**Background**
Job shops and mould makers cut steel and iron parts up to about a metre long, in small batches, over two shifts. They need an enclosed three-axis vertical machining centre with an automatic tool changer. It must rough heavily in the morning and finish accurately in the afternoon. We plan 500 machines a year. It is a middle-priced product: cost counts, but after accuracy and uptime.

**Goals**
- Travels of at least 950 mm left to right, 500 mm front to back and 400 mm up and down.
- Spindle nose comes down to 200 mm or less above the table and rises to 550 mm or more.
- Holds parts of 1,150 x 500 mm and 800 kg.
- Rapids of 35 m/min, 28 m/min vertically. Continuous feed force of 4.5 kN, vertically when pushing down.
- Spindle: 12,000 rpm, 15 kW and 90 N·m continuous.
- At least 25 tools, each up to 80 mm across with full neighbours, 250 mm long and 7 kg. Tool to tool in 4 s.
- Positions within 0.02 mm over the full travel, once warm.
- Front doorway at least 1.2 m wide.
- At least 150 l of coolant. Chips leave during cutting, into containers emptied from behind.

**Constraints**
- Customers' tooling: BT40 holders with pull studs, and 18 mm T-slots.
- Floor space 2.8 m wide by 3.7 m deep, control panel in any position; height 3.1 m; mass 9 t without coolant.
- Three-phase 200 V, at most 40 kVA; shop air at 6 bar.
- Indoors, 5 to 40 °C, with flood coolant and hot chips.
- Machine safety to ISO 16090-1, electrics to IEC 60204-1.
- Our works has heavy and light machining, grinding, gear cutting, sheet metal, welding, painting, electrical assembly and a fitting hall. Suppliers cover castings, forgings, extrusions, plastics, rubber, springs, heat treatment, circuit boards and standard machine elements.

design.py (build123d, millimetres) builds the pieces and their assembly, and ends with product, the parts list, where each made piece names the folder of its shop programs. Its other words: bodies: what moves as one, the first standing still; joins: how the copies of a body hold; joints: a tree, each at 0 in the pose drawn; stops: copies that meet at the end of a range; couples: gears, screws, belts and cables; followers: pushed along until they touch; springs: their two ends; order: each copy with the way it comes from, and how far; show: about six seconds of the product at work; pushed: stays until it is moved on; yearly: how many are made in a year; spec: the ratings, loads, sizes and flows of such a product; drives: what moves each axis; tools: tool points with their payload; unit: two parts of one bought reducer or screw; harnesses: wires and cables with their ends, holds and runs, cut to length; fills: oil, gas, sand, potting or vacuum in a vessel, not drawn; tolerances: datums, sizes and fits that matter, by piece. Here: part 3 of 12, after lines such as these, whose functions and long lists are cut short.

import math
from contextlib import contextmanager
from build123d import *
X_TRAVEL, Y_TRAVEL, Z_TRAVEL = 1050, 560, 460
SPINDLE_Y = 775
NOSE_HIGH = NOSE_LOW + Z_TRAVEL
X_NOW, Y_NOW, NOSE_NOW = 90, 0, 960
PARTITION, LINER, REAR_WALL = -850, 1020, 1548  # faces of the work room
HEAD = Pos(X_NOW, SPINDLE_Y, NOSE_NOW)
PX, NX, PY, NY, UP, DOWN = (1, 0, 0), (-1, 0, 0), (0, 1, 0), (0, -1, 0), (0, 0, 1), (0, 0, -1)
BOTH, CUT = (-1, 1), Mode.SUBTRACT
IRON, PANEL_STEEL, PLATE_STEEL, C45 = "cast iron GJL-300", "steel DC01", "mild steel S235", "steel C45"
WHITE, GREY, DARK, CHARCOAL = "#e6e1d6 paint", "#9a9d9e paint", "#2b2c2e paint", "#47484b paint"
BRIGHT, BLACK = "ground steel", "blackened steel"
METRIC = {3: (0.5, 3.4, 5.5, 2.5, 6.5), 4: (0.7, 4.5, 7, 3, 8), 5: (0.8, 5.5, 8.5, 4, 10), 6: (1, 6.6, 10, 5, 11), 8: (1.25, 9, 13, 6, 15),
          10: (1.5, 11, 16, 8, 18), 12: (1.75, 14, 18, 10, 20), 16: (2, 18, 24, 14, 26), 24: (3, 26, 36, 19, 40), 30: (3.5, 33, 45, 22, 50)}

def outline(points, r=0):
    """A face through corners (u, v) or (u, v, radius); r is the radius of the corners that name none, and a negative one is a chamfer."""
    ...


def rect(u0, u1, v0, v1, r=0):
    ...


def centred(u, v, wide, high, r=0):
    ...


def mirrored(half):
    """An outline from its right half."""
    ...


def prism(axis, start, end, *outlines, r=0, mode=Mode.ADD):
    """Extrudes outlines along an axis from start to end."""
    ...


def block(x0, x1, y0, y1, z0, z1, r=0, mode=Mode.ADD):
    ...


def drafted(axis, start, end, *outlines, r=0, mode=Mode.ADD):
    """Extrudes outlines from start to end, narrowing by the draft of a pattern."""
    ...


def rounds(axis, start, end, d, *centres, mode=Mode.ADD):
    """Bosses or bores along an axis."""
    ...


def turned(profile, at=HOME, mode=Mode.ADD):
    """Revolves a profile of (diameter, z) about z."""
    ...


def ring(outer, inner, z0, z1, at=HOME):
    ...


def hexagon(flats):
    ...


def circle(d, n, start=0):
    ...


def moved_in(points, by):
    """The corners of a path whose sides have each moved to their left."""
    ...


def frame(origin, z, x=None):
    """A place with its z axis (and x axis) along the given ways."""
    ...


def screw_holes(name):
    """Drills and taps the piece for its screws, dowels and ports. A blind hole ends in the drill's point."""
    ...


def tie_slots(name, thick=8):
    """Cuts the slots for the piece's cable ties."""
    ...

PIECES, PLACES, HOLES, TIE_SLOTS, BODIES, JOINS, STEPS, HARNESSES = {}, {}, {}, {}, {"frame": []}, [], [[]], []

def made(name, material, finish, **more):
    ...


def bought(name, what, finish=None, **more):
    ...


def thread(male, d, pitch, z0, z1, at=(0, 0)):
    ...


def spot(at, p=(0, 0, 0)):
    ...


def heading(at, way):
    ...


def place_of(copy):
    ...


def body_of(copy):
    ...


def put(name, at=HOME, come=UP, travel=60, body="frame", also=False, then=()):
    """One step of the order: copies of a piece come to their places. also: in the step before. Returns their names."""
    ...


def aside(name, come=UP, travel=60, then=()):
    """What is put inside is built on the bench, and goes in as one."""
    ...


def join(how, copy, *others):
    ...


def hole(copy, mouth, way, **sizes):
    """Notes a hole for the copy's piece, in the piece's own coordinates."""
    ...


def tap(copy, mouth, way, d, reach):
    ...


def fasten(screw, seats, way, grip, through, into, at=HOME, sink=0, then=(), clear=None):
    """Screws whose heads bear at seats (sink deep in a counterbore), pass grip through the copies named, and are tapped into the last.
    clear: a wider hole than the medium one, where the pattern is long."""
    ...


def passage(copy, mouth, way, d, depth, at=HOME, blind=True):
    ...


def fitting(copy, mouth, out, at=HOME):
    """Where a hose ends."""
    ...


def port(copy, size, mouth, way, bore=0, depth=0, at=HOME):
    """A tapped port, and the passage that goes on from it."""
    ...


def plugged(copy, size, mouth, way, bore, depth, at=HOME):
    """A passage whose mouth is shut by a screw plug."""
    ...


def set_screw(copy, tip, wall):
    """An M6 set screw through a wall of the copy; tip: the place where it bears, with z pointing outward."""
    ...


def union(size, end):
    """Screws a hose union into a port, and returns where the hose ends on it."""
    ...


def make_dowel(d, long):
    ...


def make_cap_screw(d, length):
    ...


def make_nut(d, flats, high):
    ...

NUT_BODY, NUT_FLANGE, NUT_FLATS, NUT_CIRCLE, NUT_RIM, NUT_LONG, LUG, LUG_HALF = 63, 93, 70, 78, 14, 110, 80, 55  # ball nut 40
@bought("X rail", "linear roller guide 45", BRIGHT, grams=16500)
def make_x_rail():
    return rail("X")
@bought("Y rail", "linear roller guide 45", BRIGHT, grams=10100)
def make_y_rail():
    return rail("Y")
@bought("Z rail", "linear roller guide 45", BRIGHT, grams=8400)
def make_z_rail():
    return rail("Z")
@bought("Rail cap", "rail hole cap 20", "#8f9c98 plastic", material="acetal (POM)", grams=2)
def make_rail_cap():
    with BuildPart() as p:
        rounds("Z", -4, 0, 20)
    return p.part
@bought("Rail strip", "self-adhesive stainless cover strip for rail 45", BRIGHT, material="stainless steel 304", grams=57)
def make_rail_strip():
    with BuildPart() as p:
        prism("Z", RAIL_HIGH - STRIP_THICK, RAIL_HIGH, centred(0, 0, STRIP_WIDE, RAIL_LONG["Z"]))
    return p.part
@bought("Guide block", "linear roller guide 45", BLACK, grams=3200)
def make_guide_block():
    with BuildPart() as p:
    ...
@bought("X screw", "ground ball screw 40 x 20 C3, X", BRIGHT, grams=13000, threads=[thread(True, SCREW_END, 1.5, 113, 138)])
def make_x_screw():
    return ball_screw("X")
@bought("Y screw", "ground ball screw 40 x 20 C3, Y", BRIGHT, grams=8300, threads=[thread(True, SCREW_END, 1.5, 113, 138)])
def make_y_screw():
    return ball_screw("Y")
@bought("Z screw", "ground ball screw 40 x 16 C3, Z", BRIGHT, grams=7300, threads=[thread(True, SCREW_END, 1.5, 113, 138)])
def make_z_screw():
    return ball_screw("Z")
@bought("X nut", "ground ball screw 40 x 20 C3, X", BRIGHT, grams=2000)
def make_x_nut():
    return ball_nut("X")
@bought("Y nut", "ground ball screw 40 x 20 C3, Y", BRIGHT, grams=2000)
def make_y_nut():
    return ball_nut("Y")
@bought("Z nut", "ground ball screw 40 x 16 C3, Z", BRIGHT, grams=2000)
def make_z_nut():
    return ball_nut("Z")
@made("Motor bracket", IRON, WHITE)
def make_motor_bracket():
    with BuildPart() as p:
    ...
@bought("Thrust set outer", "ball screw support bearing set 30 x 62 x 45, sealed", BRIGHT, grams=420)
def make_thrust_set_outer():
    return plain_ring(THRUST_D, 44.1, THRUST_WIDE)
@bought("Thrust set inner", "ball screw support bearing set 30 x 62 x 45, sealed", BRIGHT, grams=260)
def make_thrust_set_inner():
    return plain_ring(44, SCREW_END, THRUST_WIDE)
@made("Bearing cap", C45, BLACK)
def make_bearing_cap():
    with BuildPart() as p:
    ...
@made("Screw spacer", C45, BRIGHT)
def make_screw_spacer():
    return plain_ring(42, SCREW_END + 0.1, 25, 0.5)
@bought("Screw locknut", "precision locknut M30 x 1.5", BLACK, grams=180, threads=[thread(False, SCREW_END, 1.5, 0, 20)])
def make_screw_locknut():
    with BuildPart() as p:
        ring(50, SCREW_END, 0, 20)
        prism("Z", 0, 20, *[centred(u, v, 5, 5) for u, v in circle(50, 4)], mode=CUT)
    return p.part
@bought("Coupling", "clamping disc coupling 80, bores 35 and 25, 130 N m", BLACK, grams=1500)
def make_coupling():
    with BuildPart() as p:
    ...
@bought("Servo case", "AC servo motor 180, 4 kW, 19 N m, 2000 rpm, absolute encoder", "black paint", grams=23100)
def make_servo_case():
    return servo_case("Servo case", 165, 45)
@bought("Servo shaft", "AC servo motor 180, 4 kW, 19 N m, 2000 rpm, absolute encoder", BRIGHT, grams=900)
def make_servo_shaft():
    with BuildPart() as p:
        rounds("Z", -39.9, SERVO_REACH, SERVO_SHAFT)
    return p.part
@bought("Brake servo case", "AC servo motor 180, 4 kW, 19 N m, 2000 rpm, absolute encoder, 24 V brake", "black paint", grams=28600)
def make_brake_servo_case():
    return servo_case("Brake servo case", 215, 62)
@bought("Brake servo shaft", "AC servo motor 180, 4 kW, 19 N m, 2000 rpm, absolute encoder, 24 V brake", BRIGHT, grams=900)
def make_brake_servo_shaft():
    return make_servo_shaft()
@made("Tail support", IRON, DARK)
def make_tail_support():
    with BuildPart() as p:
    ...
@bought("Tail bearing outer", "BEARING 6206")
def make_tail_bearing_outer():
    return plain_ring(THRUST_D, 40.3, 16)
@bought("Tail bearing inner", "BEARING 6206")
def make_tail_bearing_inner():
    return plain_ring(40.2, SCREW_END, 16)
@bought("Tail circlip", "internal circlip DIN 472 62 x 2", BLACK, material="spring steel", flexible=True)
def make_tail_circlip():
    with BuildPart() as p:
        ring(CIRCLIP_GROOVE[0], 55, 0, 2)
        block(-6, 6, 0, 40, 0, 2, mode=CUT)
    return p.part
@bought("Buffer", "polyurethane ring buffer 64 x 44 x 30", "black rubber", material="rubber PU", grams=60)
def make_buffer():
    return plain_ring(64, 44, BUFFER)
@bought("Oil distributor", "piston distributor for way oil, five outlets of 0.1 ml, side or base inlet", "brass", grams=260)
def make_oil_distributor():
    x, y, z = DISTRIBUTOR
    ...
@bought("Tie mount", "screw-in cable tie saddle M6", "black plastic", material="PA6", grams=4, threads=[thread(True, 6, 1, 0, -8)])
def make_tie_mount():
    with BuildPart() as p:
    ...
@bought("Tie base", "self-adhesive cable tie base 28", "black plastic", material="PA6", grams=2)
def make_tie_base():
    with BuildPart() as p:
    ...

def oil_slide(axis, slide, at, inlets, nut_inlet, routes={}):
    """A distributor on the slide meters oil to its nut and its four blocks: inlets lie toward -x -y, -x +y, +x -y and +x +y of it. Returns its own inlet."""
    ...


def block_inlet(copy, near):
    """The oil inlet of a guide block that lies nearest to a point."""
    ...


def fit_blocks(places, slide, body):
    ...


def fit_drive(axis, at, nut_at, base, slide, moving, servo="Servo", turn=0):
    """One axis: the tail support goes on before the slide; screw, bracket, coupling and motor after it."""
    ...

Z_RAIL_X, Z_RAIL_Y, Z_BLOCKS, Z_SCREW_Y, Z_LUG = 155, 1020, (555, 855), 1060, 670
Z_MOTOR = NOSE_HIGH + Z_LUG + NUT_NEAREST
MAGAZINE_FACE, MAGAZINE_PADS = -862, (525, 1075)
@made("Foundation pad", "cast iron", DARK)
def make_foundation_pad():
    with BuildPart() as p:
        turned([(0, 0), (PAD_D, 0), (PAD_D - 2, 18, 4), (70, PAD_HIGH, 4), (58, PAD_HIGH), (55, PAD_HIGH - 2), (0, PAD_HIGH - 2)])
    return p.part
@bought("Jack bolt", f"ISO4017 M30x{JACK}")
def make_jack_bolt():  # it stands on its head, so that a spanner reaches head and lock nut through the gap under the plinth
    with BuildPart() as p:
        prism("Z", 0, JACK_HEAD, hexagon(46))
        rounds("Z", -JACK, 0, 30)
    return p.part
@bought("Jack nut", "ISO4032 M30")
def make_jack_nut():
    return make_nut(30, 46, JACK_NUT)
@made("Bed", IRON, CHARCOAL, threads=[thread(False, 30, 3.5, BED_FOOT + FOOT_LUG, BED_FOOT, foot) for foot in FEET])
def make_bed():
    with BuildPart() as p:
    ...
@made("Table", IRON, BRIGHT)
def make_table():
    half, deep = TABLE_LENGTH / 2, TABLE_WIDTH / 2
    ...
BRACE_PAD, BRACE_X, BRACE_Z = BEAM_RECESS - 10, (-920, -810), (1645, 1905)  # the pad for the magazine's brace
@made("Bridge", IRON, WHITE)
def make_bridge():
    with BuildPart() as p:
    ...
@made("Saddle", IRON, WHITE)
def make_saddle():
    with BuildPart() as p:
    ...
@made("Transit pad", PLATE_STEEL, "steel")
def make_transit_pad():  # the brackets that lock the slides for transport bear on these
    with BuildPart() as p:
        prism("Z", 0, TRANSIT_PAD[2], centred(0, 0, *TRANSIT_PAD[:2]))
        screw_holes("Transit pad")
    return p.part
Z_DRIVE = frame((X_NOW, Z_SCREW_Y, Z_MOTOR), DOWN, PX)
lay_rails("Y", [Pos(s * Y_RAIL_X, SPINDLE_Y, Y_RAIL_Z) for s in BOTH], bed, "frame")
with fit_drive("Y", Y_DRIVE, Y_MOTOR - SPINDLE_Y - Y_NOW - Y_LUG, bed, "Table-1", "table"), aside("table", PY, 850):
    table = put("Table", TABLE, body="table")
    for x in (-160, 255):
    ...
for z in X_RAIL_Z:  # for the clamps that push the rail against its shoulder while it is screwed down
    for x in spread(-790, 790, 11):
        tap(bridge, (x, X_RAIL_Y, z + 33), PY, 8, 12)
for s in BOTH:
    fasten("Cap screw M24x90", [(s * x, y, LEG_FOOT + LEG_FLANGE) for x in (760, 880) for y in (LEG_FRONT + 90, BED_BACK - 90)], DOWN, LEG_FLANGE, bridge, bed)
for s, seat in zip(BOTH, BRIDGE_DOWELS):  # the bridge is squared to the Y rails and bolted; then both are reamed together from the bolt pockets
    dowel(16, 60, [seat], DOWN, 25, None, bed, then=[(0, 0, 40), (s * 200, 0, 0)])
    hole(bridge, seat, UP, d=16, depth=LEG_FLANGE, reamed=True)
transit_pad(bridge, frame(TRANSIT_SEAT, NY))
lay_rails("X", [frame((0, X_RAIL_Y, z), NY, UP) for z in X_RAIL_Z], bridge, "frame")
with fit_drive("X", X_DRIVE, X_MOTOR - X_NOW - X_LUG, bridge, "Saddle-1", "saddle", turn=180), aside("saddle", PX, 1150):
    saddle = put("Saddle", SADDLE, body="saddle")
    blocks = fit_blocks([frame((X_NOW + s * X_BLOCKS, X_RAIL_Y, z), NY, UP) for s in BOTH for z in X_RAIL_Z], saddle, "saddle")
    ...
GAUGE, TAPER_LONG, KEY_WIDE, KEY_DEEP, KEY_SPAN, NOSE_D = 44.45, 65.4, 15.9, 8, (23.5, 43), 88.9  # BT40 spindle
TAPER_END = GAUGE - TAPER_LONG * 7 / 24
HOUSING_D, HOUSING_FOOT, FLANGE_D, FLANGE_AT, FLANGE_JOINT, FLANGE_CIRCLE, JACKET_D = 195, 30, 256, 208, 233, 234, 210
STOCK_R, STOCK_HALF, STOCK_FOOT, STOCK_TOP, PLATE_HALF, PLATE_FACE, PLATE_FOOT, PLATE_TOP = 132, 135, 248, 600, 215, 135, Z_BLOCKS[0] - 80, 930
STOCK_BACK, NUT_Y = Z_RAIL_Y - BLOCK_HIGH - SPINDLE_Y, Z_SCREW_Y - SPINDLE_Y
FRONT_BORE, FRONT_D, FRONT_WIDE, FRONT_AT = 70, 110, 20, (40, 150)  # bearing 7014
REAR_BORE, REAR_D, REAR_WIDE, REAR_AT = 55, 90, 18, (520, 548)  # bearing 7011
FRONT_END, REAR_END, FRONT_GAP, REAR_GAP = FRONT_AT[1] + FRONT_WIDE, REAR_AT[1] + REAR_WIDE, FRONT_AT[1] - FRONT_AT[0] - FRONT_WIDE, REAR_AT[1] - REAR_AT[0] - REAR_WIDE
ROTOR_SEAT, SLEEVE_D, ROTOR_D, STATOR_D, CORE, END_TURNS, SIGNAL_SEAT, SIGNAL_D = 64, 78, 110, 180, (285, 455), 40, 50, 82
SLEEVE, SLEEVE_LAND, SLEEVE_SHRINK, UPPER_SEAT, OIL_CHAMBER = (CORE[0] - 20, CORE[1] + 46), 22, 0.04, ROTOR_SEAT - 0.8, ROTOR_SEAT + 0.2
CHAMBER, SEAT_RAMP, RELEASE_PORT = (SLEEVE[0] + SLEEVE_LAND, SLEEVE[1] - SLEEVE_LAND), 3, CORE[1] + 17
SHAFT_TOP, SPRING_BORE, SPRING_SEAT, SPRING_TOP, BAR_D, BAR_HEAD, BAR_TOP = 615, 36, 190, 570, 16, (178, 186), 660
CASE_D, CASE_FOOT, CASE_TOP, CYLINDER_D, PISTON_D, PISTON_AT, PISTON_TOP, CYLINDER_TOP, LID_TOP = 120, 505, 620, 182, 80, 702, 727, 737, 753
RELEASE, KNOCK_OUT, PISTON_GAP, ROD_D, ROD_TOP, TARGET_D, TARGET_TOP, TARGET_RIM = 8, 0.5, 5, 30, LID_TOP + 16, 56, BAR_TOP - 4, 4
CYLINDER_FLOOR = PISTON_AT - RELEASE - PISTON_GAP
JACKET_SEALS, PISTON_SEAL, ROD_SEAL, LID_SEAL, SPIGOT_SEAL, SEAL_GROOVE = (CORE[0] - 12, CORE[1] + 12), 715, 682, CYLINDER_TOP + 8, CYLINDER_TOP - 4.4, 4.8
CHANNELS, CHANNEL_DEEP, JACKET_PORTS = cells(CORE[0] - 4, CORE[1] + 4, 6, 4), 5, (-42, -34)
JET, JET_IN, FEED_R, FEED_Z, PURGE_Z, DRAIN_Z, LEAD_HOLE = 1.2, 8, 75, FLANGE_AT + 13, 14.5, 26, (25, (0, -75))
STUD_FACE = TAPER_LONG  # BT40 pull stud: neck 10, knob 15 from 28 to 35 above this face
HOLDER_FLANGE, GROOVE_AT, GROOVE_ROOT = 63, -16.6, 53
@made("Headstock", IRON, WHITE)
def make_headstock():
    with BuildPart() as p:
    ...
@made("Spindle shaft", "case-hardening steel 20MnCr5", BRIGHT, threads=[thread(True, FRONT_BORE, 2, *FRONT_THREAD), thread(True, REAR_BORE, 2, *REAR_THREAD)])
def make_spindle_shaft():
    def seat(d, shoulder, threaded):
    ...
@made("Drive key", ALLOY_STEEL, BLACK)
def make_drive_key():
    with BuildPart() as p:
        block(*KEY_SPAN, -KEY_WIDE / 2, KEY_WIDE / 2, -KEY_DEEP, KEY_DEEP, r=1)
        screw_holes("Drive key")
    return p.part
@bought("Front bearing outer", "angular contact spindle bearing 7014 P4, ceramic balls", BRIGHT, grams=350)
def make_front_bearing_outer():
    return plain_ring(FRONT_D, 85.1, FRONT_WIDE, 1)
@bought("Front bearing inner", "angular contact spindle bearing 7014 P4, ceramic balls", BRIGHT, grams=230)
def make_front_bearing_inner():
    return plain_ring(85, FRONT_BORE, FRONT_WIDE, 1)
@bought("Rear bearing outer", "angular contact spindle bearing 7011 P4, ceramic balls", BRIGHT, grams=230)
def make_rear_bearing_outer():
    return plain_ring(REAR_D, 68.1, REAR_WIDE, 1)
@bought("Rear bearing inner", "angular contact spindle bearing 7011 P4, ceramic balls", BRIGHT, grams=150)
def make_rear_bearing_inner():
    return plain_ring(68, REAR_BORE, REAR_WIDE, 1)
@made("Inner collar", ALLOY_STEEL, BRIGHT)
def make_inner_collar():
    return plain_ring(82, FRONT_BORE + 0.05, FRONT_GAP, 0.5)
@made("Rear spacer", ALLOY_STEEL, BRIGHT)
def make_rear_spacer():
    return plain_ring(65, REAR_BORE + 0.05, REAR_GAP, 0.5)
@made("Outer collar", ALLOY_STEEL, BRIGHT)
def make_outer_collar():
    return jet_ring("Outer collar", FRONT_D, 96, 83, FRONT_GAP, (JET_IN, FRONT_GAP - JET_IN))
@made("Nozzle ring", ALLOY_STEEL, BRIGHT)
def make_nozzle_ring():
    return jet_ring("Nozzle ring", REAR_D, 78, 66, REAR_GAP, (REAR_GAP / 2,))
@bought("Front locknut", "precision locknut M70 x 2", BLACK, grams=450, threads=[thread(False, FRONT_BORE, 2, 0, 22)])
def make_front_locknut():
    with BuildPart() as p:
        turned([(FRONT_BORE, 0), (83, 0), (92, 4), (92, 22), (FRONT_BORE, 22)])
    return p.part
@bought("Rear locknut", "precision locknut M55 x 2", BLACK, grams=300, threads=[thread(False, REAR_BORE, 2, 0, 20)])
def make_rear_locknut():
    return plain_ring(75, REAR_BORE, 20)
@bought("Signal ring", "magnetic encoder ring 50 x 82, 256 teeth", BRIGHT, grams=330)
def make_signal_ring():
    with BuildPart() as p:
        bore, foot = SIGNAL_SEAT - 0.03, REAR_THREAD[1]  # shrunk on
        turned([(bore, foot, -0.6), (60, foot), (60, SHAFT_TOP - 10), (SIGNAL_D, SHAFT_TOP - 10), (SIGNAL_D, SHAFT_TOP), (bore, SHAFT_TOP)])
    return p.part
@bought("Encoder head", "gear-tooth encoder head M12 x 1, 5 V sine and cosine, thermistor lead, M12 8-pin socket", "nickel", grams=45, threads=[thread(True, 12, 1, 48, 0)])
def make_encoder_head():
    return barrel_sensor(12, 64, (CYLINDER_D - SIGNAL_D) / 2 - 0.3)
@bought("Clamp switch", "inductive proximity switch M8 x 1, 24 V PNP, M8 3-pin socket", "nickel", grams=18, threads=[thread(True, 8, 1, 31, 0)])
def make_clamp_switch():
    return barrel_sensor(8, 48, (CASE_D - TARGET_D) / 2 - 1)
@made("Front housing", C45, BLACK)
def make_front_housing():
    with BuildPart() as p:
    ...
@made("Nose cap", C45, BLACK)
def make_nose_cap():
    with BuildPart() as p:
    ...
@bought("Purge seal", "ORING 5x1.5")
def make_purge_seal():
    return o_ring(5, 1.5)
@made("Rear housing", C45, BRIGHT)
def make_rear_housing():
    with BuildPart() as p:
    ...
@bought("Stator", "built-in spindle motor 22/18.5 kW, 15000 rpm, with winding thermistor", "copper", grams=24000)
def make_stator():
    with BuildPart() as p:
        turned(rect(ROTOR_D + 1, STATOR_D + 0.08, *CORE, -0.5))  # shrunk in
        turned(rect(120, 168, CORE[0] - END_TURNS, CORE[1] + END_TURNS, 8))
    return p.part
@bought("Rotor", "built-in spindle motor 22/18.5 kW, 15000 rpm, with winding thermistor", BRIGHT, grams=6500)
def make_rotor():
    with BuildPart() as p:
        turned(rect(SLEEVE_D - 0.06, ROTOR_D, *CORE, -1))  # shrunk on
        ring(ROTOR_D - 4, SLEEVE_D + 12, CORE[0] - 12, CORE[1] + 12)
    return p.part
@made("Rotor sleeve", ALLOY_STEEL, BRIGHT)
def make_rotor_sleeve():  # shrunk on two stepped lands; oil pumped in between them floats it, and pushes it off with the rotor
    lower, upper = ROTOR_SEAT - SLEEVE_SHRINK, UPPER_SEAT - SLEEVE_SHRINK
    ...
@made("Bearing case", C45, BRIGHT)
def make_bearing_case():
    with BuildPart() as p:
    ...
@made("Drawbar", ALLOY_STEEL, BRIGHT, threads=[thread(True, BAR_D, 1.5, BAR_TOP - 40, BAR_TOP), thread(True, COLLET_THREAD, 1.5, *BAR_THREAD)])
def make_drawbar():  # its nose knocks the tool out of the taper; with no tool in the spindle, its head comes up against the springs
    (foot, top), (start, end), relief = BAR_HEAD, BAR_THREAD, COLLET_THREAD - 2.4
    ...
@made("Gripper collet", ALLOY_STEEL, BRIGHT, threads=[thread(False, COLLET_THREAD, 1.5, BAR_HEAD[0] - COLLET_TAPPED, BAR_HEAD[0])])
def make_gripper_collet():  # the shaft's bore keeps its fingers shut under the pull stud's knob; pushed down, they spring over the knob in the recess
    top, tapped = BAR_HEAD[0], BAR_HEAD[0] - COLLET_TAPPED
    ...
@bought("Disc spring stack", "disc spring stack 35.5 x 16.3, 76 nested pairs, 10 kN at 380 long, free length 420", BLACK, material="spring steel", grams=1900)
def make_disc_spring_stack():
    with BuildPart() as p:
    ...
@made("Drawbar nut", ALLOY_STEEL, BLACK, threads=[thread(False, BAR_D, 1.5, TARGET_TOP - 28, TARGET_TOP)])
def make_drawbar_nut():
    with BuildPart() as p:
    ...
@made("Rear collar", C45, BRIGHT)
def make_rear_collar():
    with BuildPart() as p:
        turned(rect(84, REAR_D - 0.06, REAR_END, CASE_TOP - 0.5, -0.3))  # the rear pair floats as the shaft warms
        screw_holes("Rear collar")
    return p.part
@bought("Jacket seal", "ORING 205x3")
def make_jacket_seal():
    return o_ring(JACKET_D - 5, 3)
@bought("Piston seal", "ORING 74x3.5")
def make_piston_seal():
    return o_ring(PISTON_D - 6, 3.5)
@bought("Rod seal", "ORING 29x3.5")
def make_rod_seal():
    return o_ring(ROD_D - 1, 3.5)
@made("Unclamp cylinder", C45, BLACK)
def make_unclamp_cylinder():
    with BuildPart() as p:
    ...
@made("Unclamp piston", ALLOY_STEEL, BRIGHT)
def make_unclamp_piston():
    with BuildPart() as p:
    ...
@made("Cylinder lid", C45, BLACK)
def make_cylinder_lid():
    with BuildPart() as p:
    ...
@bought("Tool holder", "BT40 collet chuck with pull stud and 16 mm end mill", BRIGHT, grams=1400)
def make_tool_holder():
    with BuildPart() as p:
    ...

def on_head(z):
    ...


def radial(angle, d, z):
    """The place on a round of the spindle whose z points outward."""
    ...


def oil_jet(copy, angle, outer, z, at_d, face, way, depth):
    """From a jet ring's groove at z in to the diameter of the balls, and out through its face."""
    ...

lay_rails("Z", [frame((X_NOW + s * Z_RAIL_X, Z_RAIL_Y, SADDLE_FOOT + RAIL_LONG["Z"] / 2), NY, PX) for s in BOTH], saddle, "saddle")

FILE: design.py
with fit_drive("Z", Z_DRIVE, Z_MOTOR - NOSE_NOW - Z_LUG, saddle, "Headstock-1", "head", "Brake servo"), aside("headstock", UP, 1200):
    headstock = put("Headstock", HEAD, body="head")
    blocks = fit_blocks([frame((X_NOW + s * Z_RAIL_X, Z_RAIL_Y, NOSE_NOW + z), NY, PX) for s in BOTH for z in Z_BLOCKS], headstock, "head")
    at = HEAD * frame((0, STOCK_BACK, Z_LUG + 70), PY, NX)
    oil_slide("Z", headstock, at, [block_inlet(blocks[k], spot(at)) for k in (2, 3, 0, 1)], fitting("Z nut-1", (NUT_FLANGE / 2, NUT_Y, Z_LUG + NUT_RIM / 2), PX, HEAD),
              {4: [spot(HEAD, (x, y, Z_LUG + 10)) for x, y in ((35, STOCK_BACK + 25), (85, NUT_Y - 30))]})
    head_oil = union("G1/8", port(headstock, "G1/8", (0, PLATE_FACE, Z_LUG + 70), PY, 5, STOCK_BACK - PLATE_FACE, HEAD))
    jacket_ports = [port(headstock, "G1/4", (0, 0, 0), DOWN, 9, STOCK_R - JACKET_D / 2 + 1, radial(angle, 2 * STOCK_R, sum(zs) / 2)) for angle, zs in zip(JACKET_PORTS, (CHANNELS[0], CHANNELS[-1]))]
    with aside("spindle cartridge", DOWN, 540):
        front_housing = put("Front housing", HEAD, body="head")
        nose_ports = []
        for angle, z in ((37, FRONT_AT[0] + FRONT_WIDE + JET_IN), (45, None), (53, FRONT_AT[1] - JET_IN)):  # oil-air, purge, oil-air
            nose_ports.append(port(front_housing, "M5", (0, 0, 0), DOWN, 4, FLANGE_D / 2 - FEED_R + 2, radial(angle, FLANGE_D, FEED_Z)))
            bore = ((FEED_R, 0, HOUSING_FOOT), UP, 4, FEED_Z + 2 - HOUSING_FOOT, HEAD * Rot(0, 0, angle))
            if z:
                plugged(front_housing, "M6", *bore)
                plugged(front_housing, "M6", (0, 0, 0), DOWN, 4, (HOUSING_D - FRONT_D) / 2 + 1, radial(angle, HOUSING_D, z))
            else:
                passage(front_housing, *bore)
        with aside("spindle shaft", DOWN, 620):
            shaft = put("Spindle shaft", HEAD, body="spindle")
            for z in FRONT_AT:
                put("Front bearing outer", on_head(z), UP, 600, "head")
                join("press", shaft, put("Front bearing inner", on_head(z), body="spindle", also=True))
                if z == FRONT_AT[0]:
                    put("Inner collar", on_head(z + FRONT_WIDE), UP, 600, "spindle")
                    collar = put("Outer collar", on_head(z + FRONT_WIDE), UP, 600, "head")
            for angle, face, s in ((37, FRONT_AT[0] + FRONT_WIDE, 1), (53, FRONT_AT[1], -1)):
                oil_jet(collar, angle, FRONT_D, face + s * JET_IN, 88, face + s, (0, 0, s), JET_IN - 1)
            put("Front locknut", on_head(FRONT_AT[1] + FRONT_WIDE), UP, 460, "spindle")
        with aside("nose cap", DOWN):
            nose_cap, at = put("Nose cap", HEAD, body="head"), HEAD * Rot(0, 0, 45) * Pos(FEED_R, 0, HOUSING_FOOT)
            hole(nose_cap, spot(at), DOWN, d=4, depth=HOUSING_FOOT - PURGE_Z + 1.5, counterbore=[8, 1.2], blind=True)
            put("Purge seal", at * Pos(0, 0, -0.6), UP, 15, "head")
            plugged(nose_cap, "M6", (0, 0, 0), DOWN, 4, 50, radial(45, HOUSING_D, PURGE_Z))
            passage(nose_cap, (0, 0, 0), DOWN, 5, 49, radial(90, HOUSING_D, DRAIN_Z))  # spent oil leaves at the back
        fasten("Cap screw M8x30", [(u, v, 13) for u, v in circle(160, 8, 22.5)], UP, HOUSING_FOOT - 13, nose_cap, front_housing, HEAD, 9)
        with aside("rotor", UP, 360):
            sleeve = put("Rotor sleeve", HEAD, body="spindle")
            join("press", sleeve, put("Rotor", HEAD, UP, 240, "spindle"), shaft)
            for at in (radial(angle, SLEEVE_D, RELEASE_PORT) for angle in (45, 225)):  # the ports for the release oil and its air
                wall = (SLEEVE_D - OIL_CHAMBER) / 2
                hole(sleeve, spot(at), heading(at, DOWN), d=5, depth=wall + 4, tap=6, tap_depth=wall + 2)
                put("Set screw M6", at * Pos(0, 0, -0.3), heading(at, UP), 10, "spindle")
        with aside("stator", UP, 400):
            rear_housing = put("Rear housing", HEAD, body="head")
            join("press", rear_housing, put("Stator", HEAD, DOWN, 280, "head"))
            put("Jacket seal", [on_head(z) for z in JACKET_SEALS], UP, 350, "head")
        fasten("Cap screw M8x25", [(u, v, FLANGE_JOINT - 14) for u, v in circle(FLANGE_CIRCLE, 4)], UP, 14, front_housing, rear_housing, HEAD, 11)
        bearing_case = put("Bearing case", HEAD, UP, 120, "head")
        for z in REAR_AT:
            put("Rear bearing outer", on_head(z), UP, 110, "head")
            join("press", shaft, put("Rear bearing inner", on_head(z), body="spindle", also=True))
            if z == REAR_AT[0]:
                put("Rear spacer", on_head(z + REAR_WIDE), UP, 110, "spindle")
                collar = put("Nozzle ring", on_head(z + REAR_WIDE), UP, 110, "head")
        z = REAR_AT[1] - REAR_GAP / 2
        tail_port = port(rear_housing, "M5", (CYLINDER_D / 2 + 6, 0, STOCK_TOP), DOWN, 3, STOCK_TOP - z, HEAD * Rot(0, 0, -30))
        plugged(rear_housing, "M6", (0, 0, 0), DOWN, 4, (JACKET_D - CASE_D) / 2 + 1, radial(-30, JACKET_D, z))
        passage(bearing_case, (0, 0, 0), DOWN, 4, (CASE_D - REAR_D) / 2 + 1, radial(-30, CASE_D, z))
        oil_jet(collar, -30, REAR_D, z, 71, REAR_AT[1] - 1, DOWN, REAR_GAP - 2)
        put("Rear locknut", on_head(REAR_END), UP, 60, "spindle")
        join("press", shaft, put("Signal ring", HEAD, UP, 40, "spindle"))
        for turn in (0, 180):
            at = HEAD * Rot(0, 0, turn)
            fasten("Cap screw M6x20", [(33, 0, -1.5)], UP, 9.5, put("Drive key", at, DOWN, 20, "spindle"), shaft, at, 6.5)
        put("Gripper collet", HEAD, DOWN, 200, "drawbar")
        with aside("drawbar", UP, 560):
            put("Drawbar", HEAD, body="drawbar")
            put("Disc spring stack", on_head(SPRING_SEAT), UP, 480, "spindle")
            bar_nut = put("Drawbar nut", HEAD, UP, 100, "drawbar")
            for s in BOTH:  # for a pin spanner, and for the set screws that lock the nut
                passage(bar_nut, (0, s * 23, TARGET_TOP), DOWN, 5, 4, HEAD, blind=False)
                set_screw(bar_nut, radial(90 + 90 * s, BAR_D, TARGET_TOP - 16), 10)
        collar = put("Rear collar", HEAD, UP, 100, "head")
        at = radial(210, CYLINDER_D, SHAFT_TOP - 5)
        hole(bearing_case, spot(at), heading(at, DOWN), d=11, depth=51, tap=12, tap_depth=49, pitch=1)
        passage(collar, (0, 0, 0), DOWN, 13, 5, radial(210, REAR_D, SHAFT_TOP - 5))
        cylinder = put("Unclamp cylinder", HEAD, body="head")
        put("Rod seal", on_head(ROD_SEAL), UP, 70, "head")
        fasten("Cap screw M10x50", [(u, v, CASE_TOP + 15) for u, v in circle(146, 6)], DOWN, CASE_TOP + 15 - STOCK_TOP, [cylinder, bearing_case], rear_housing, HEAD)
        for copy, top, foot in ((cylinder, CASE_TOP + 15, CASE_TOP), (bearing_case, CASE_TOP, STOCK_TOP), (rear_housing, STOCK_TOP, CASE_FOOT)):  # the stator's leads come up here
            passage(copy, (*LEAD_HOLE[1], top), DOWN, LEAD_HOLE[0], top - foot, HEAD, blind=False)
        return_port = port(cylinder, "G1/8", (0, 0, 0), DOWN, 4, 20, radial(0, CASE_D, CYLINDER_FLOOR + 4))
        with aside("piston", UP, 90):
            blow_port = port(put("Unclamp piston", HEAD, body="piston"), "G1/8", (0, 0, ROD_TOP), DOWN, at=HEAD)
            put("Piston seal", on_head(PISTON_SEAL), body="piston")
        with aside("cylinder lid"):
            cylinder_lid = put("Cylinder lid", HEAD, body="head")
            put("Rod seal", on_head(LID_SEAL), UP, 20, "head")
            put("Piston seal", on_head(SPIGOT_SEAL), DOWN, 20, "head")
            unclamp_port = port(cylinder_lid, "G1/4", (28, 0, LID_TOP), DOWN, 6, LID_TOP - PISTON_TOP - 2, HEAD * Rot(0, 0, 240))
        fasten("Cap screw M8x30", [(u, v, LID_TOP) for u, v in circle(100, 6, 30)], DOWN, LID_TOP - CYLINDER_TOP, cylinder_lid, cylinder, HEAD)
    fasten("Cap screw M10x50", [(u, v, FLANGE_AT + 11) for u, v in circle(FLANGE_CIRCLE, 8, 22.5)], UP, STOCK_FOOT - FLANGE_AT - 11, [front_housing, rear_housing], headstock, HEAD, 11)
    *jacket_ports, unclamp_port = (union("G1/4", end) for end in (*jacket_ports, unclamp_port))
    return_port, blow_port = (union("G1/8", end) for end in (return_port, blow_port))
    at = radial(210, SIGNAL_D + 0.6, SHAFT_TOP - 5)
    put("Encoder head", at, heading(at, UP), 55, "head")
    for angle, z in ((210, TARGET_TOP - TARGET_RIM), (150, TARGET_TOP - TARGET_RIM - RELEASE)):  # clamped, unclamped; with no tool the rim rises clear of both
        at = radial(angle, CASE_D, z)
        hole(cylinder, spot(at), heading(at, DOWN), d=7, depth=29, tap=8, tap_depth=27, pitch=1)
        put("Clamp switch", radial(angle, TARGET_D + 2, z), heading(at, UP), 35, "head", then=[(0, 0, 300)])
    put("Tool holder", HEAD, DOWN, 110, "tool")  # with the drawbar released

ARM_REACH, ARM_PULL, ARM_THICK, ARM_SHAFT = 220, 115, 16, 40
ARM_X = -X_TRAVEL / 2 - ARM_REACH
READY_X = ARM_X - ARM_REACH
POTS, POT_CIRCLE, POT_HINGE, CRANK_THROW, CRANK_D, HINGE_PIN = 32, 510, (42, 148), 45, 20, (10, 80)  # the hinge lies beside the pot's axis and behind its mouth
POT_CRANK = (POT_HINGE[0] + CRANK_THROW, POT_HINGE[1] - CRANK_THROW)
POT_ROLLER_D, POT_ROLLER_WIDE, POT_ROLLER_STUD, POT_ROLLER_PROUD, POT_ROLLER_BACK = 19, 11, 20, 1, 3  # it stands proud of the crank toward the track
POT_ROLLER = (POT_CRANK[0] - POT_ROLLER_BACK, POT_CRANK[1] + (CRANK_D - POT_ROLLER_D) / 2 + POT_ROLLER_PROUD)
PIVOT = (READY_X + POT_HINGE[0], NOSE_HIGH + POT_HINGE[1])  # x, z of the top pot's hinge
RING_X, RING_THICK, RING_BORE, HINGE_R = -905, 20, 470, POT_CIRCLE - POT_HINGE[0]
RING_Z, HINGE_AT = PIVOT[1] - HINGE_R, PIVOT[0] - RING_X
MODULE, RING_TEETH, PINION_TEETH = 4, 282, 18
PINION_Y = SPINDLE_Y + MODULE * (RING_TEETH + PINION_TEETH) / 2
FRAME_THICK, ROLLER_D, ROLLER_PLAY, ROLLERS = 15, 60, 0.15, {"Ring roller": 27, "Eccentric roller": 122}  # the ring hangs on the upper pair; the lower pair is set to its bore
FRAME_BACK = MAGAZINE_FACE - FRAME_THICK
FORK_PLAY, FORK_JAW, FORK_HALF, FORK_SLAB, FORK_FOOT, FORK_TOP = 0.4, 9, 34, 18, 1459, PIVOT[1] - CRANK_THROW + 6
SWING_STROKE, SWING_Y, SWING_WIDE, SWING_HIGH, SWING_PLATE, SWING_LONG = 2 * CRANK_THROW + 0.5, SPINDLE_Y + 107, 120, 54, 24, 150
SWING_AIR = (SWING_Y + 37, 1505)  # where the air slide's tubes come through the frame
CRANK_ROOM, CRANK_ROOM_DEEP = rect(SPINDLE_Y - FORK_HALF - 6, SPINDLE_Y + FORK_HALF + 6, FORK_FOOT - 1, FORK_TOP + 10, 5), 6
HATCH_Y, HATCH_Z, SHUTTER_STROKE, SHUTTER_ROD = (500, 1095), (945, 1435), 460, (PARTITION + 20, 1045)
ARM = Pos(ARM_X, SPINDLE_Y, NOSE_HIGH) * Rot(0, 0, -90)
ARM_UNDER = GROOVE_AT - ARM_THICK / 2
RING = frame((RING_X, SPINDLE_Y, RING_Z), PX, PY)  # its z runs along x, its y points up
READY = Pos(READY_X, SPINDLE_Y, NOSE_HIGH)


def gear(teeth, module, start=0, backlash=0.3):
    """A spur gear's face with 20 degree involute flanks; a tooth points to the angle start."""
    pitch, edges = module * teeth / 2, []
    base, root, tip = pitch * math.cos(math.radians(20)), pitch - 1.25 * module, pitch + module
    involute = lambda r: math.tan(a := math.acos(min(base / r, 1))) - a
    half = lambda r: (math.pi * module - backlash) / (4 * pitch) + involute(pitch) - involute(r)
    at = lambda k, side, r: Vector(r, 0).rotate(Axis.Z, start + 360 * k / teeth + side * math.degrees(half(r)))
    foot, blend = max(base, root), 0.38 * module * (base > root)  # a pinion's flanks run into the root with a radius
    beside = lambda k, side, r, off: at(k, side, r).rotate(Axis.Z, side * math.degrees(off / r))
    for k in range(teeth):
        for side in BOTH:
            edges.append(Edge.make_three_point_arc(at(k, side, foot), at(k, side, (foot + tip) / 2), at(k, side, tip)))
            if blend:
                edges += [Edge.make_line(at(k, side, foot), at(k, side, root + 1.2 * blend)),
                          Edge.make_three_point_arc(at(k, side, root + 1.2 * blend), beside(k, side, root + blend / 3, blend / 3), beside(k, side, root, blend))]
        edges += [Edge.make_three_point_arc(*[at(k, side, tip) for side in (-1, 0, 1)]), Edge.make_three_point_arc(beside(k, 1, root, blend), at(k + 0.5, 0, root), beside(k + 1, -1, root, blend))]
    return Face(Wire(edges))


@made("Magazine frame", "structural steel S355", CHARCOAL)
def make_magazine_frame():
    with BuildPart() as p:
        prism("X", FRAME_BACK, MAGAZINE_FACE, [(370, 270), (1200, 270), (1490, 780), (1490, 1230), (1190, 1390), (1190, 1600), (920, 1920), (370, 1920)], r=20)
        rounds("X", FRAME_BACK, MAGAZINE_FACE, CAM_MOTOR_PILOT, CAM_MOTOR, mode=CUT)
        (y0, y1), (z0, z1), near, far, seat = HATCH_Y, HATCH_Z, SWING_Y - SWING_WIDE / 2, SWING_Y + SWING_WIDE / 2, FORK_FOOT - SWING_HIGH + 2
        hatch = [(y0, z0), (y1, z0), (y1, z1), (far, z1), (far, seat), (near, seat), (near, z1), (y0, z1)]
        prism("X", FRAME_BACK, MAGAZINE_FACE, hatch, CRANK_ROOM, rect(540, 1030, 440, 830, 60), r=8, mode=CUT)
        prism("X", FRAME_BACK, MAGAZINE_FACE, centred(*SWING_AIR, 36, 44, 10), mode=CUT)
        tie_slots("Magazine frame", FRAME_THICK)
        screw_holes("Magazine frame")
    return p.part


STAY, STAY_LONG = (80, 120, 12), 120  # angle EN 10056


@made("Magazine stay", PLATE_STEEL, CHARCOAL)
def make_magazine_stay():
    wide, high, wall = STAY
    with BuildPart() as p:
        prism("Z", 0, STAY_LONG, [(0, 0), (wide, 0), (wide, wall), (wall, wall), (wall, high), (0, high)])
        screw_holes("Magazine stay")
    return p.part


# The brace ties the top of the frame, and with it cam box and ring, to the bridge.
BRACE, BRACE_Y, BRACE_FLANGE = (120, 160, 8), (660, BRACE_PAD - 20), 20  # hollow section EN 10219
BRACE_BACK = FRAME_BACK - BRACE[0]


@made("Magazine brace", "structural steel S355", CHARCOAL)
def make_magazine_brace():
    wide, high, wall = BRACE
    with BuildPart() as p:
        prism("Z", *BRACE_Y, centred(0, 0, wide, high, 2 * wall))
        prism("Z", *BRACE_Y, centred(0, 0, wide - 2 * wall, high - 2 * wall, wall), mode=CUT)
        screw_holes("Magazine brace")
    return p.part


@made("Brace flange", "structural steel S355", CHARCOAL)
def make_brace_flange():
    with BuildPart() as p:
        prism("Y", BRACE_PAD - BRACE_FLANGE, BRACE_PAD, rect(BRACE_BACK - 10, BRACE_X[1], *BRACE_Z, 10))
        screw_holes("Brace flange")
    return p.part


# Each pot hangs on its pin between two lugs of the ring. Its tail against the rim and its roller on the track keep it level.
LUG_RIM, LUG_FACE, LUG_BACK, EYE_D, EYE_WIDE = (457, 505), HINGE_AT - HINGE_PIN[0] / 2, -6, 17, 40
RIM_SECTION = [(RING_BORE + 8, 0), (RING_BORE + 8, LUG_BACK), (LUG_RIM[0], LUG_BACK), (LUG_RIM[0], LUG_FACE), (LUG_RIM[1], LUG_FACE), (LUG_RIM[1], 0)]
LUG_GAP, PIN_BED = rect(-EYE_WIDE / 2 - 0.15, EYE_WIDE / 2 + 0.15, LUG_RIM[0] - 12, LUG_RIM[1] - 14, 6), centred(0, HINGE_R, HINGE_PIN[1] + 2, HINGE_PIN[0] + 0.05, 2)


def at_each_pot(corners):
    return [[(*tuple(Vector(u, v).rotate(Axis.Z, 360 * k / POTS))[:2], r) for u, v, r in corners] for k in range(POTS)]


@made("Magazine ring", "structural steel S355", BLACK)
def make_magazine_ring():
    with BuildPart() as p:
        turned([(2 * r, z) for r, z in RIM_SECTION])
        prism("Z", LUG_FACE, LUG_BACK + 1, *at_each_pot(LUG_GAP), mode=CUT)
        prism("Z", LUG_FACE, LUG_FACE + HINGE_PIN[0], *at_each_pot(PIN_BED), mode=CUT)
        extrude(gear(RING_TEETH, MODULE), amount=RING_THICK, dir=UP)
        rounds("Z", 0, RING_THICK, 2 * RING_BORE, mode=CUT)
        screw_holes("Magazine ring")
    return p.part


ROLLER_SEAT, ROLLER_NUT = FRAME_BACK - RING_X, 8


def track_roller(stud):
    with BuildPart() as p:
        rim, near, far = ROLLER_D + 12, -ROLLER_PLAY, RING_THICK + ROLLER_PLAY
        turned([(0, -4), (rim, -4), (rim, near), (ROLLER_D, near), (ROLLER_D, far), (rim, far), (rim, RING_THICK + 4), (28, RING_THICK + 4),
                (28, ROLLER_SEAT), (16, ROLLER_SEAT), (16, ROLLER_SEAT + stud), (0, ROLLER_SEAT + stud)])
        prism("Z", -4, 4, hexagon(8), mode=CUT)
    return p.part


@bought("Ring roller", "double-flanged stud track roller 60, M16", BRIGHT, grams=650, threads=[thread(True, 16, 2, ROLLER_SEAT, ROLLER_SEAT + FRAME_THICK)])
def make_ring_roller():
    return track_roller(FRAME_THICK)


@bought("Eccentric roller", "double-flanged stud track roller 60, M16, stud eccentric by 1", BRIGHT, grams=660,
        threads=[thread(True, 16, 2, ROLLER_SEAT + FRAME_THICK - 4, ROLLER_SEAT + FRAME_THICK + ROLLER_NUT)])
def make_eccentric_roller():
    return track_roller(FRAME_THICK + ROLLER_NUT)


@bought("Roller nut", "ISO4035 M16")
def make_roller_nut():
    return make_nut(16, 24, ROLLER_NUT)


POT_RIM, POT_COLLAR, POT_COLLARS, POT_END, POT_ARM, POT_WALL, CRANK_WIDE = 64, 60, (32, 42), STUD_FACE + 37.6, 24, 3, 60
POT_BORE = [(GAUGE + 0.4, 0), (TAPER_END + 0.4, STUD_FACE), (24.4, STUD_FACE + 7), (15.8, STUD_FACE + 16), (15.4, POT_END)]  # BT40 pot
# Two sprung balls bear on the 45 degree shoulder of the pull stud's knob. A seated tool presses each in by 0.7, to 108 N: they hold 216 N without friction.
CATCH_AT, CATCH_FACE, CATCH_BALL, CATCH_STROKE, CATCH_LONG, CATCH_BOSS = STUD_FACE + 23.7, 8.1, 10, 3.5, 24, 30
POT_YOKE, POT_ROLLER_SEAT = 32, POT_ROLLER[0] - POT_ROLLER_WIDE / 2 - 1
POT_ROLLER_AT = frame((POT_ROLLER_SEAT, 0, POT_ROLLER[1]), PX)
POT_DIMPLE, POT_DIMPLE_AT = [(0, 0), (3, 0), (2.7, -3.5), (0, -3.5)], Pos(0, 0, -7.2) * POT_ROLLER_AT  # cores out the root of the roller's boss
ROLLER_POCKET = [(x, y) for y, x in mirrored([(POT_ROLLER_D / 2 + 0.5, POT_ROLLER_SEAT), (POT_ROLLER_D / 2 + 1.5, POT_ROLLER_SEAT + 50)])]
POT_ROOT, POT_CORNER = POT_WALL / 2, 2  # walls meet in a radius of half their thickness
POT_SKIN = [(GAUGE + 5.5, 3.6), *[(d + 2 * POT_WALL, z + 1) for d, z in POT_BORE[1:]]]
POT_RIB = [(v, u, *r) for u, v, *r in mirrored([(3.6, -2), (3.6, -0.55), (POT_WALL / 2, -0.15, POT_ROOT), (1, 15)])]  # its section, from the socket's skin outward
POT_CROSSING = mirrored([(1.1, -3.5), (1.1, -1.25, POT_CORNER), (3.5, -1.25), (3.5, 1.25), (1.1, 1.25, POT_CORNER), (1.1, 3.5)])  # the fillets where a rib crosses a collar

def pot_socket():
    """The taper's wall with its rim, two collars, four ribs and the bosses of the plungers."""
    (d0, z0), (d1, z1) = POT_SKIN[:2]
    root, slope = lambda z: (d0 + (d1 - d0) * (z - z0) / (z1 - z0), z, POT_ROOT), Vector((d1 - d0) / 2, 0, z1 - z0)
    collars = [corner for z in POT_COLLARS for corner in (root(z - 1.55), (POT_COLLAR, z - 1.3), (POT_COLLAR, z + 1.3), root(z + 1.55))]
    with BuildPart() as p:
        for at in (Rot(0, 0, a) * frame((d0 / 2, 0, z0), slope.normalized()) * Pos(0, 0, -4) for a in range(0, 360, 90)):
            extrude(at * outline(POT_RIB), amount=slope.length + 4, dir=heading(at, UP))
        for axis in "XY":
            prism(axis, -POT_RIM / 2, POT_RIM / 2, *[[(u, z + v, *r) for u, v, *r in POT_CROSSING] for z in (2, *POT_COLLARS)])
        turned([(0, 2), (POT_COLLAR - 2, 2), (POT_COLLAR - 2, POT_COLLARS[1]), (28, STUD_FACE), (0, STUD_FACE)], mode=Mode.INTERSECT)
        turned([(0, 0), (POT_RIM, 0), (POT_RIM, 3.2), root(z0), *collars, *POT_SKIN[1:], (16, POT_END + POT_WALL), (0, POT_END + POT_WALL + 0.3)])
        turned([(0, -CATCH_BOSS / 2), (24.5, -CATCH_BOSS / 2), (23, CATCH_BOSS), (0, CATCH_BOSS)], frame((0, 0, CATCH_AT), PY))
        fillet(p.edges(Select.NEW).filter_by_position(Axis.Z, CATCH_AT, POT_END), POT_ROOT)
        split(bisect_by=Plane.XZ, keep=Keep.BOTTOM)
        mirror(about=Plane.XZ)
    return p.part


def pot_hollow(side, web):
    """The room between the flanges of the arm, on one side of its web."""
    with BuildPart() as p:
        drafted("Y", side * POT_ARM / 2, side * POT_WALL / 2, web, r=POT_CORNER)
        fillet(p.faces().sort_by(Axis.Y)[0 if side > 0 else -1].edges(), POT_ROOT)
    return p.part


@made("Tool pot", "PA6-GF30", "black plastic", threads=[{"male": False, "d": 16, "pitch": 2, "from": [0, s * CATCH_BOSS, CATCH_AT], "to": [0, s * (CATCH_FACE - 3), CATCH_AT]} for s in BOTH])
def make_tool_pot():
    tail, wall = POT_HINGE[1] - HINGE_PIN[0] / 2 - 0.3, 2 * POT_WALL
    arm = [(5, 52), POT_CRANK, POT_HINGE, (22, tail, POT_WALL), (5, tail), (-8, POT_END - 8)]
    web = moved_in([arm[-1], *arm, arm[0]], [POT_WALL] * (len(arm) + 1))[1:-1]
    socket, hollows = pot_socket(), [pot_hollow(s, web) for s in BOTH]
    with BuildPart() as p:
        for s in BOTH:
            drafted("Y", 0, s * POT_ARM / 2, arm)
        add(hollows, mode=CUT)
        for s in BOTH:
            drafted("Y", 0, s * POT_YOKE / 2, rect(POT_ROLLER_SEAT - 5, POT_CRANK[0], POT_CRANK[1] - CRANK_D / 2 + 0.5, POT_CRANK[1] + CRANK_D / 2 - 0.5))
        add(socket)
        eye, crank = (frame((x, 0, z), PY) for x, z in (POT_HINGE, POT_CRANK))
        turned([(d, y) for y, d in mirrored([(0, EYE_D), (EYE_WIDE / 2, EYE_D - 0.4), (EYE_WIDE / 2, 0)])], eye)
        turned([(d, y) for y, d in mirrored([(0, CRANK_D), (CRANK_WIDE / 2 - 5, CRANK_D - 0.5), (CRANK_WIDE / 2, CRANK_D - 3.5), (CRANK_WIDE / 2, 0)])], crank)  # its ends lead in
        turned([(0, 0), (15, 0), (15, -POT_ROLLER_STUD - 8), (0, -POT_ROLLER_STUD - 12)], POT_ROLLER_AT)
        drafted("Z", 0, -7, rect(-7.8, 7.8, 24, 27.5, 1))  # key for the holder's slot
        turned([(0, 0), *POT_BORE, (0, POT_END)], mode=CUT)
        rounds("Y", -EYE_WIDE / 2, EYE_WIDE / 2, HINGE_PIN[0] + 0.1, POT_HINGE, mode=CUT)
        for s in BOTH:
            hollow, floor, end = CRANK_D - wall - 1, s * (POT_YOKE / 2 - 2), s * CRANK_WIDE / 2
            turned([(0, floor), (hollow, floor), (hollow + 0.45, end), (0, end)], crank, CUT)
        prism("Z", POT_CRANK[1] - CRANK_D, POT_CRANK[1] + CRANK_D, ROLLER_POCKET, mode=CUT)
        turned(POT_DIMPLE, POT_DIMPLE_AT, CUT)
        rounds("Y", -CATCH_BOSS, CATCH_BOSS, 16, (0, CATCH_AT), mode=CUT)
        screw_holes("Tool pot")
    return p.part


@bought("Pot plunger", "ball spring plunger M16 x 24, stroke 3.5, reinforced spring 90 to 180 N, with thread lock", BLACK, grams=25, threads=[thread(True, 16, 2, 0, CATCH_LONG)])
def make_pot_plunger():
    with BuildPart() as p:
        rounds("Z", 0, CATCH_LONG, 16)
        with Locations((0, 0, CATCH_BALL / 2 - CATCH_STROKE)):
            Sphere(CATCH_BALL / 2)
        prism("Z", CATCH_LONG - 6, CATCH_LONG, hexagon(8), mode=CUT)
    return p.part


@bought("Pot roller", "sealed needle stud track roller 19 x 11, M8, spherical outer ring, with thread lock", BRIGHT, grams=26, threads=[thread(True, 8, 1.25, 0, -POT_ROLLER_STUD)])
def make_pot_roller():
    with BuildPart() as p:
        with Locations((0, 0, 1 + POT_ROLLER_WIDE / 2)):
            Sphere(POT_ROLLER_D / 2)
        rounds("Z", 1, 1 + POT_ROLLER_WIDE, POT_ROLLER_D + 1, mode=Mode.INTERSECT)
        turned([(0, -POT_ROLLER_STUD), (8, -POT_ROLLER_STUD, -0.8), (8, 0), (14, 0), (14, 1), (0, 1)])
        prism("Z", POT_ROLLER_WIDE - 3, POT_ROLLER_WIDE + 1, hexagon(4), mode=CUT)
    return p.part


@bought("Pot pin", "ISO2338 10x80")
def make_pot_pin():
    return make_dowel(*HINGE_PIN)


@bought("Pin screw", "cap screw M8 x 16 with captive washer 24, ISO 10644", BLACK, grams=17, threads=[thread(True, 8, 1.25, 0, -14)])
def make_pin_screw():
    with BuildPart() as p:
        add(Pos(0, 0, 2) * make_cap_screw(8, 16))
        rounds("Z", 0, 2, 24)
    return p.part


POT_TRACK, POT_TRACK_THICK, POT_TRACK_FACE, POST_R, POST_ANGLES = (407, 430), 15, HINGE_AT - CRANK_THROW + CRANK_D / 2 + POT_ROLLER_PROUD, 415, (14, 70, 135)
FORK = Pos(RING_X + POT_TRACK_FACE, SPINDLE_Y, FORK_FOOT)  # the fork's rear jaw carries the rollers over the gap in the track
FORK_SLOT, FORK_GAP = (-CRANK_D - POT_ROLLER_PROUD - FORK_PLAY, 0), POT_YOKE / 2 + 1.5
FORK_PLAN = [(FORK_JAW, -FORK_HALF), (FORK_JAW, FORK_HALF), (-40, FORK_HALF, 11), (-40, 90, 5), (-112, 90, 5), (-112, 50, 5), (-50, 20, 12), (-50, -FORK_HALF, 5)]


@made("Pot track", "wear steel 450 HB", BLACK)
def make_pot_track():
    with BuildPart() as p:
        ring(2 * POT_TRACK[1], 2 * POT_TRACK[0], 0, POT_TRACK_THICK, Rot(0, 0, 90))
        block(-FORK_HALF - 1, FORK_HALF + 1, 0, POT_CIRCLE, 0, POT_TRACK_THICK, mode=CUT)
        screw_holes("Pot track")
    return p.part


@made("Pot fork", C45, BLACK)
def make_pot_fork():  # it takes the top pot by both ends of its crank, and presses it into the rest
    high = FORK_TOP - FORK_FOOT
    with BuildPart() as p:
        prism("Z", 0, high, FORK_PLAN)
        block(-120, FORK_SLOT[0] - FORK_JAW, -100, 100, FORK_SLAB, high, mode=CUT)
        block(*FORK_SLOT, -100, 100, FORK_SLAB, high, mode=CUT)
        block(-120, FORK_SLOT[0], -FORK_GAP, FORK_GAP, FORK_SLAB, high, mode=CUT)
        screw_holes("Pot fork")
    return p.part


REST_THICK, REST_HALF, REST_VEE = 20, 35, POT_COLLAR / math.sqrt(2)
REST = READY * Pos(0, 0, sum(POT_COLLARS) / 2 - REST_THICK / 2)
REST_PLAN = [(x, y, *r) for y, x, *r in mirrored([(0, REST_VEE, 10), (30, REST_VEE - 30), (REST_HALF, REST_VEE - 30), (REST_HALF, FRAME_BACK - READY_X)])]


@made("Pot rest", "aluminium 6061-T6", "aluminium")
def make_pot_rest():  # its vee centres the lowered pot, and takes the push of the claw
    with BuildPart() as p:
        prism("Z", 0, REST_THICK, REST_PLAN)
        screw_holes("Pot rest")
    return p.part


# name: thread, its length, diameters with their ends, spanner flats
LEVER_WASHER, LEVER_THICK, LEVER_PLAY = 6, 12, 0.4
STUDS = {"Track post": (10, 12, [(16, ROLLER_SEAT - POT_TRACK_FACE - POT_TRACK_THICK)], 13), "Lever pin": (16, 15, [(19.95, LEVER_WASHER + LEVER_THICK + LEVER_PLAY), (28, 26)], 22),
         "Lever post": (12, 12, [(26, 43)], 22)}
FLATS_HIGH = 6
for name, (d, long, *_) in STUDS.items():
    made(name, C45, BLACK, threads=[thread(True, d, METRIC[d][0], -long, -3)])


def make_stud(name):
    d, long, steps, flats = STUDS[name]
    relief, (collar, top) = d - 1.4 * METRIC[d][0], max(steps)
    shank = [corner for (wide, end), (_, start) in zip(steps, [(0, 0), *steps]) for corner in ((wide, start), (wide, end, -0.5 * (end >= top)))]
    with BuildPart() as p:
        turned([(0, -long), (d, -long, -1), (d, -3), (relief, -3), (relief, 0), *shank, (0, steps[-1][1])])
        prism("Z", top - FLATS_HIGH, top, *[rect(-collar, collar, s * flats / 2, s * collar) for s in BOTH], mode=CUT)
        screw_holes(name)
    return p.part


def screw_stud(name, into, at, travel=30):
    """A stud whose shoulder comes to lie at this place."""
    d, long, *_ = STUDS[name]
    tap(into, spot(at), heading(at, DOWN), d, long)
    ends = {word: spot(place_of(into).inverse() * at, (0, 0, z)) for word, z in (("from", 0), ("to", -long))}
    PIECES[into.rpartition("-")[0]].setdefault("threads", []).append({"male": False, "d": d, "pitch": METRIC[d][0], **ends})
    return put(name, at, heading(at, UP), travel, body_of(into))


SWING_UNIT = "guided air cylinder 40 x 100 with adjustable end stops, shock absorbers and reed switches"
SWING_RODS, SWING_START = [(s * 40, 0) for s in BOTH], SWING_PLATE + 2 + SWING_STROKE
SWING = frame((FRAME_BACK, SWING_Y, FORK_FOOT - SWING_HIGH / 2), NX, NY)


@bought("Swing slide", SWING_UNIT, "chrome", grams=1700)
def make_swing_slide():  # the end plate with the ports, the guide rods and the piston rod
    with BuildPart() as p:
        prism("Z", 0, SWING_PLATE, centred(0, 0, SWING_WIDE, SWING_HIGH, 3))
        rounds("Z", 0, SWING_START + SWING_LONG, 20, *SWING_RODS)
        rounds("Z", 0, SWING_START + 45, 16)
        screw_holes("Swing slide")
    return p.part


@bought("Swing carriage", SWING_UNIT, "aluminium", grams=2000)
def make_swing_carriage():
    with BuildPart() as p:
        prism("Z", 0, SWING_LONG, centred(0, 0, SWING_WIDE, SWING_HIGH, 3))
        rounds("Z", 0, SWING_LONG, 20.05, *SWING_RODS, mode=CUT)
        rounds("Z", 0, SWING_LONG - 10, 16.1, mode=CUT)
        screw_holes("Swing carriage")
    return p.part


GEARBOX_SEAT, GEARBOX_PILOT, PINION_WEB, PINION_FOOT, PINION_BORE = RING_X - 18, (60, 3.5), 9, (-45, 50, 95), 20
